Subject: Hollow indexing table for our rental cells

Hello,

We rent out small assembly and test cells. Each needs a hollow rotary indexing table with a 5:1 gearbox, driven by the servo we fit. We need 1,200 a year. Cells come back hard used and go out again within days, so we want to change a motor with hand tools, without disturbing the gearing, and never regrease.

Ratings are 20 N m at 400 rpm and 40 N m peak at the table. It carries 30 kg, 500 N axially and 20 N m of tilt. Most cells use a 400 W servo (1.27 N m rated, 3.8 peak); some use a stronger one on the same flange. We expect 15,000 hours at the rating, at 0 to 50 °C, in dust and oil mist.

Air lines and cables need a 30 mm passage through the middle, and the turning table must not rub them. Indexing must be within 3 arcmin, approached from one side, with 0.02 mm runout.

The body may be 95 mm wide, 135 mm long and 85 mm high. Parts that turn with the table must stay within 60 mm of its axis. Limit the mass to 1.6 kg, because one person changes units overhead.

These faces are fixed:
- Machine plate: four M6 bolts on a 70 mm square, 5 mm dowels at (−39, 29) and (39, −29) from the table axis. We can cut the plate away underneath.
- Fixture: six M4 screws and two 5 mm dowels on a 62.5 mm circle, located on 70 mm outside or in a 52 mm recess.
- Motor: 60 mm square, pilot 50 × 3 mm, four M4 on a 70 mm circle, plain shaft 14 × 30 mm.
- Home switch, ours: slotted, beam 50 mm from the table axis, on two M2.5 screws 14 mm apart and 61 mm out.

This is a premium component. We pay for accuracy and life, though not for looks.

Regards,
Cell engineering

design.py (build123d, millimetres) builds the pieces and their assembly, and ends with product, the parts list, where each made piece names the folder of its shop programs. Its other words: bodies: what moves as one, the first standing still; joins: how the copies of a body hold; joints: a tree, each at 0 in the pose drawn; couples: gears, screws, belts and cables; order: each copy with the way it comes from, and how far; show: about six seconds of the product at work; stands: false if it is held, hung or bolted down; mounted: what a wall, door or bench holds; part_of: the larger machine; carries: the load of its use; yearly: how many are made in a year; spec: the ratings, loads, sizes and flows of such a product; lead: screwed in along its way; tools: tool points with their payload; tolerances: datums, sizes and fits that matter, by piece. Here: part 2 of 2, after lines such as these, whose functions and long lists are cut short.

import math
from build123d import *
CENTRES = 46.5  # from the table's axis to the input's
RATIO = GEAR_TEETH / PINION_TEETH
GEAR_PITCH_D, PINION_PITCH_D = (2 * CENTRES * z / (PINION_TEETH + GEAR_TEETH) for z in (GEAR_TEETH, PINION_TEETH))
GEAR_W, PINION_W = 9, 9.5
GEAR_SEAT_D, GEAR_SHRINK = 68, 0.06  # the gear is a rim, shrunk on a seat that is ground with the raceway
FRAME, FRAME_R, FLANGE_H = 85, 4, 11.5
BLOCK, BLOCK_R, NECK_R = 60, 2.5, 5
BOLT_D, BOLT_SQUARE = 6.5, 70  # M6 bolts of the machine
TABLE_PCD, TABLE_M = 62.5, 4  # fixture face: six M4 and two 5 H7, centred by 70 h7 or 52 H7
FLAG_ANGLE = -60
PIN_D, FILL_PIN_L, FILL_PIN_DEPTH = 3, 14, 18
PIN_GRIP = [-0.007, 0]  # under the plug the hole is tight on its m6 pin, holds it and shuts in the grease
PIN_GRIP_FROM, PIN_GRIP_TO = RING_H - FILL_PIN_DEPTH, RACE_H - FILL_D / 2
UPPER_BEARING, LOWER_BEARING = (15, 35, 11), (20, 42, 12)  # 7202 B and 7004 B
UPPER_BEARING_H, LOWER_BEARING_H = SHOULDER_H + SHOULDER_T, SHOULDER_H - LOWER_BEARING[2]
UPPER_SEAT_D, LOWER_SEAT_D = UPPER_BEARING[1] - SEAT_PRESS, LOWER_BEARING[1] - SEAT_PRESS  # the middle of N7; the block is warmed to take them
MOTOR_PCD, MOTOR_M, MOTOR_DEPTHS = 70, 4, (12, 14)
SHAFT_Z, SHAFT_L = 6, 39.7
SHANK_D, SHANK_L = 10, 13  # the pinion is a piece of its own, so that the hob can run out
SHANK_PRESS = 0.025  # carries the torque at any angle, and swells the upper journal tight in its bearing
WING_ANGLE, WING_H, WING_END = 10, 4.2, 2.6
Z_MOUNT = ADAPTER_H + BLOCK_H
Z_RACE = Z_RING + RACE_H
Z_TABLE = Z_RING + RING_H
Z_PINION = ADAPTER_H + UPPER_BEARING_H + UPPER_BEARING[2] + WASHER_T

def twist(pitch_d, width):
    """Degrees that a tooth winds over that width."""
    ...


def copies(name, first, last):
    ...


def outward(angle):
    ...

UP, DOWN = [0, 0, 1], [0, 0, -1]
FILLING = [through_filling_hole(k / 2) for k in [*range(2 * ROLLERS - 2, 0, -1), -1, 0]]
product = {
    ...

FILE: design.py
    # The fits that carry the torque or hold the pinion's axis lie evenly about their drawn sizes; the grip of the plug's pin lies under its size
    "tolerances": {
        "Pinion": {"features": [{"at": [(SHANK_D + SHANK_PRESS) / 2, 0, -SHANK_L / 2], "size": "js5"}]},
        "Input shaft": {"features": [{"at": [SHANK_D / 2, 0, SHAFT_L - SHANK_L / 2], "size": "JS5"}]},
        "Gear rim": {"features": [{"at": [(GEAR_SEAT_D - GEAR_SHRINK) / 2, 0, GEAR_W / 2], "size": "JS6"}]},
        "Output ring": {"features": [{"at": [0, GEAR_SEAT_D / 2, GEAR_W / 2], "size": "js6"},
                                     {"at": [(TABLE_PCD + PIN_D) / 2, 0, (PIN_GRIP_FROM + PIN_GRIP_TO) / 2], "size": PIN_GRIP}]},
        "Bearing block": {"features": [{"at": [UPPER_SEAT_D / 2, 0, UPPER_BEARING_H + UPPER_BEARING[2] / 2], "size": "JS7"},
                                       {"at": [LOWER_SEAT_D / 2, 0, LOWER_BEARING_H + LOWER_BEARING[2] / 2], "size": "JS7"}]},
    },
    "joints": [
        {"name": "input", "type": "hinge", "on": "frame", "moves": "input", "at": [0, -CENTRES, Z_MOUNT], "axis": UP},
        {"name": "table", "type": "hinge", "on": "frame", "moves": "table", "at": [0, 0, Z_RACE], "axis": UP},
    ],
    "couples": [
        {"follows": "table", "drive": "input", "ratio": -1 / RATIO, "between": ["Gear rim-1", "Pinion-1"]},
    ],
    "order": [
        {"put": ["Housing-1"]},
        # The rim goes on warm; the raceways are gauged after that, and the rollers picked to suit
        {"group": "geared ring", "steps": [
            {"put": ["Output ring-1"]},
            {"put": ["Gear rim-1"], "from": DOWN, "travel": 15},
        ]},
        {"group": "main bearing", "steps": [
            {"put": ["Centre sleeve-1"]},
            {"put": ["@geared ring"], "from": UP, "travel": 30},
            *FILLING,
            {"put": ["Filling plug-1"], "from": outward(0), "travel": 20},
            {"put": ["Plug pin-1"], "from": UP, "travel": 25},
            {"put": ["Inner seal-1"], "from": UP, "travel": 15},
            {"put": ["Sleeve O-ring-1"], "from": DOWN, "travel": 10},
        ]},
        {"put": ["@main bearing"], "from": UP, "travel": 30},
        {"put": copies("Sleeve screw", 1, 6), "from": DOWN, "travel": 20},
        {"group": "shaft", "steps": [
            {"put": ["Input shaft-1"]},
            {"put": ["Lower inner ring-1", "Lower outer ring-1"], "from": UP, "travel": 30},
        ]},
        {"group": "input unit", "steps": [
            {"put": ["Bearing block-1"]},
            {"put": ["@shaft"], "from": DOWN, "travel": 35},
            {"put": ["Shim-1"], "from": UP, "travel": 20},
            {"put": ["Upper inner ring-1", "Upper outer ring-1"], "from": UP, "travel": 20},
            {"put": ["Thrust washer-1"], "from": UP, "travel": 10},
            {"put": ["Pinion-1"], "from": UP, "travel": 20},
            {"put": ["Draw screw-1"], "from": DOWN, "travel": 40},
            {"put": ["Block O-ring-1"], "from": UP, "travel": 20},
        ]},
        # Only the shaft turns as the helical teeth slide into mesh, while the block goes straight in
        {"put": ["@input unit"], "from": DOWN, "travel": 20, "lead": -360 / twist(PINION_PITCH_D, 1), "at": [0, -CENTRES, Z_PINION]},
        # These four are tightened only after the mesh screw has set the backlash
        {"put": copies("Case screw", 1, 4), "from": DOWN, "travel": 35},
        {"put": ["Mesh screw-1"], "from": [0, -1, 0], "travel": 20},
        # The lip slides on over a thin fitting sleeve, which covers the ring's edge, the flag's threads and the plug
        {"put": ["Outer seal-1"], "from": UP, "travel": 25},
        {"group": "lock", "steps": [
            {"put": ["Locking ring-1"]},
            {"put": ["Locking screw-1"], "from": [0, -1, 0], "travel": 30},
        ]},
        {"put": ["@lock"], "from": DOWN, "travel": 20},
        {"put": ["Keeper pin-1"], "from": [1, 0, 0], "travel": 20},
        {"put": ["Motor adapter-1"], "from": DOWN, "travel": 25},
        {"put": copies("Case screw", 5, 8), "from": DOWN, "travel": 35},
        {"put": ["Access plug-1"], "from": [0, -1, 0], "travel": 15},
        {"put": ["Access plug-2"], "from": [0, 1, 0], "travel": 15},
        {"put": ["Home flag-1"], "from": outward(FLAG_ANGLE), "travel": 20},
        {"put": ["Flag screw-1"], "from": outward(FLAG_ANGLE - WING_ANGLE), "travel": 15},
        {"put": ["Flag screw-2"], "from": outward(FLAG_ANGLE + WING_ANGLE), "travel": 15},
    ],
    "show": [*[{"move": {"input": -RATIO * 90 * k}, "seconds": 1} for k in range(1, 5)], {"move": {"input": 0}, "seconds": 2}],
    "tools": [{"on": "Output ring-1", "at": [0, 0, Z_TABLE], "payload_kg": 30}],
    "carries": [{"on": ["Output ring-1"], "newtons": 500}],
    "stands": False,
    "mounted": ["Housing-1"],
    "part_of": "indexing machine",
    "spec": {
        "grams": 1400,
        "size": [FRAME, FRAME / 2 + CENTRES + BLOCK / 2, Z_TABLE],
        # Peak torque, and the payload 70 off centre for the rated tilting moment of 20 N m
        "loads": [{"joint": "table", "newton_metres": 40}, {"on": "Output ring-1", "newtons": 300, "way": DOWN, "at": [0, 70, Z_TABLE]}],
        "mates": [["Output ring-1", f"PCD {TABLE_PCD}"], ["Housing-1", f"holes {BOLT_SQUARE}"], ["Motor adapter-1", f"PCD {MOTOR_PCD}"]],
    },
}
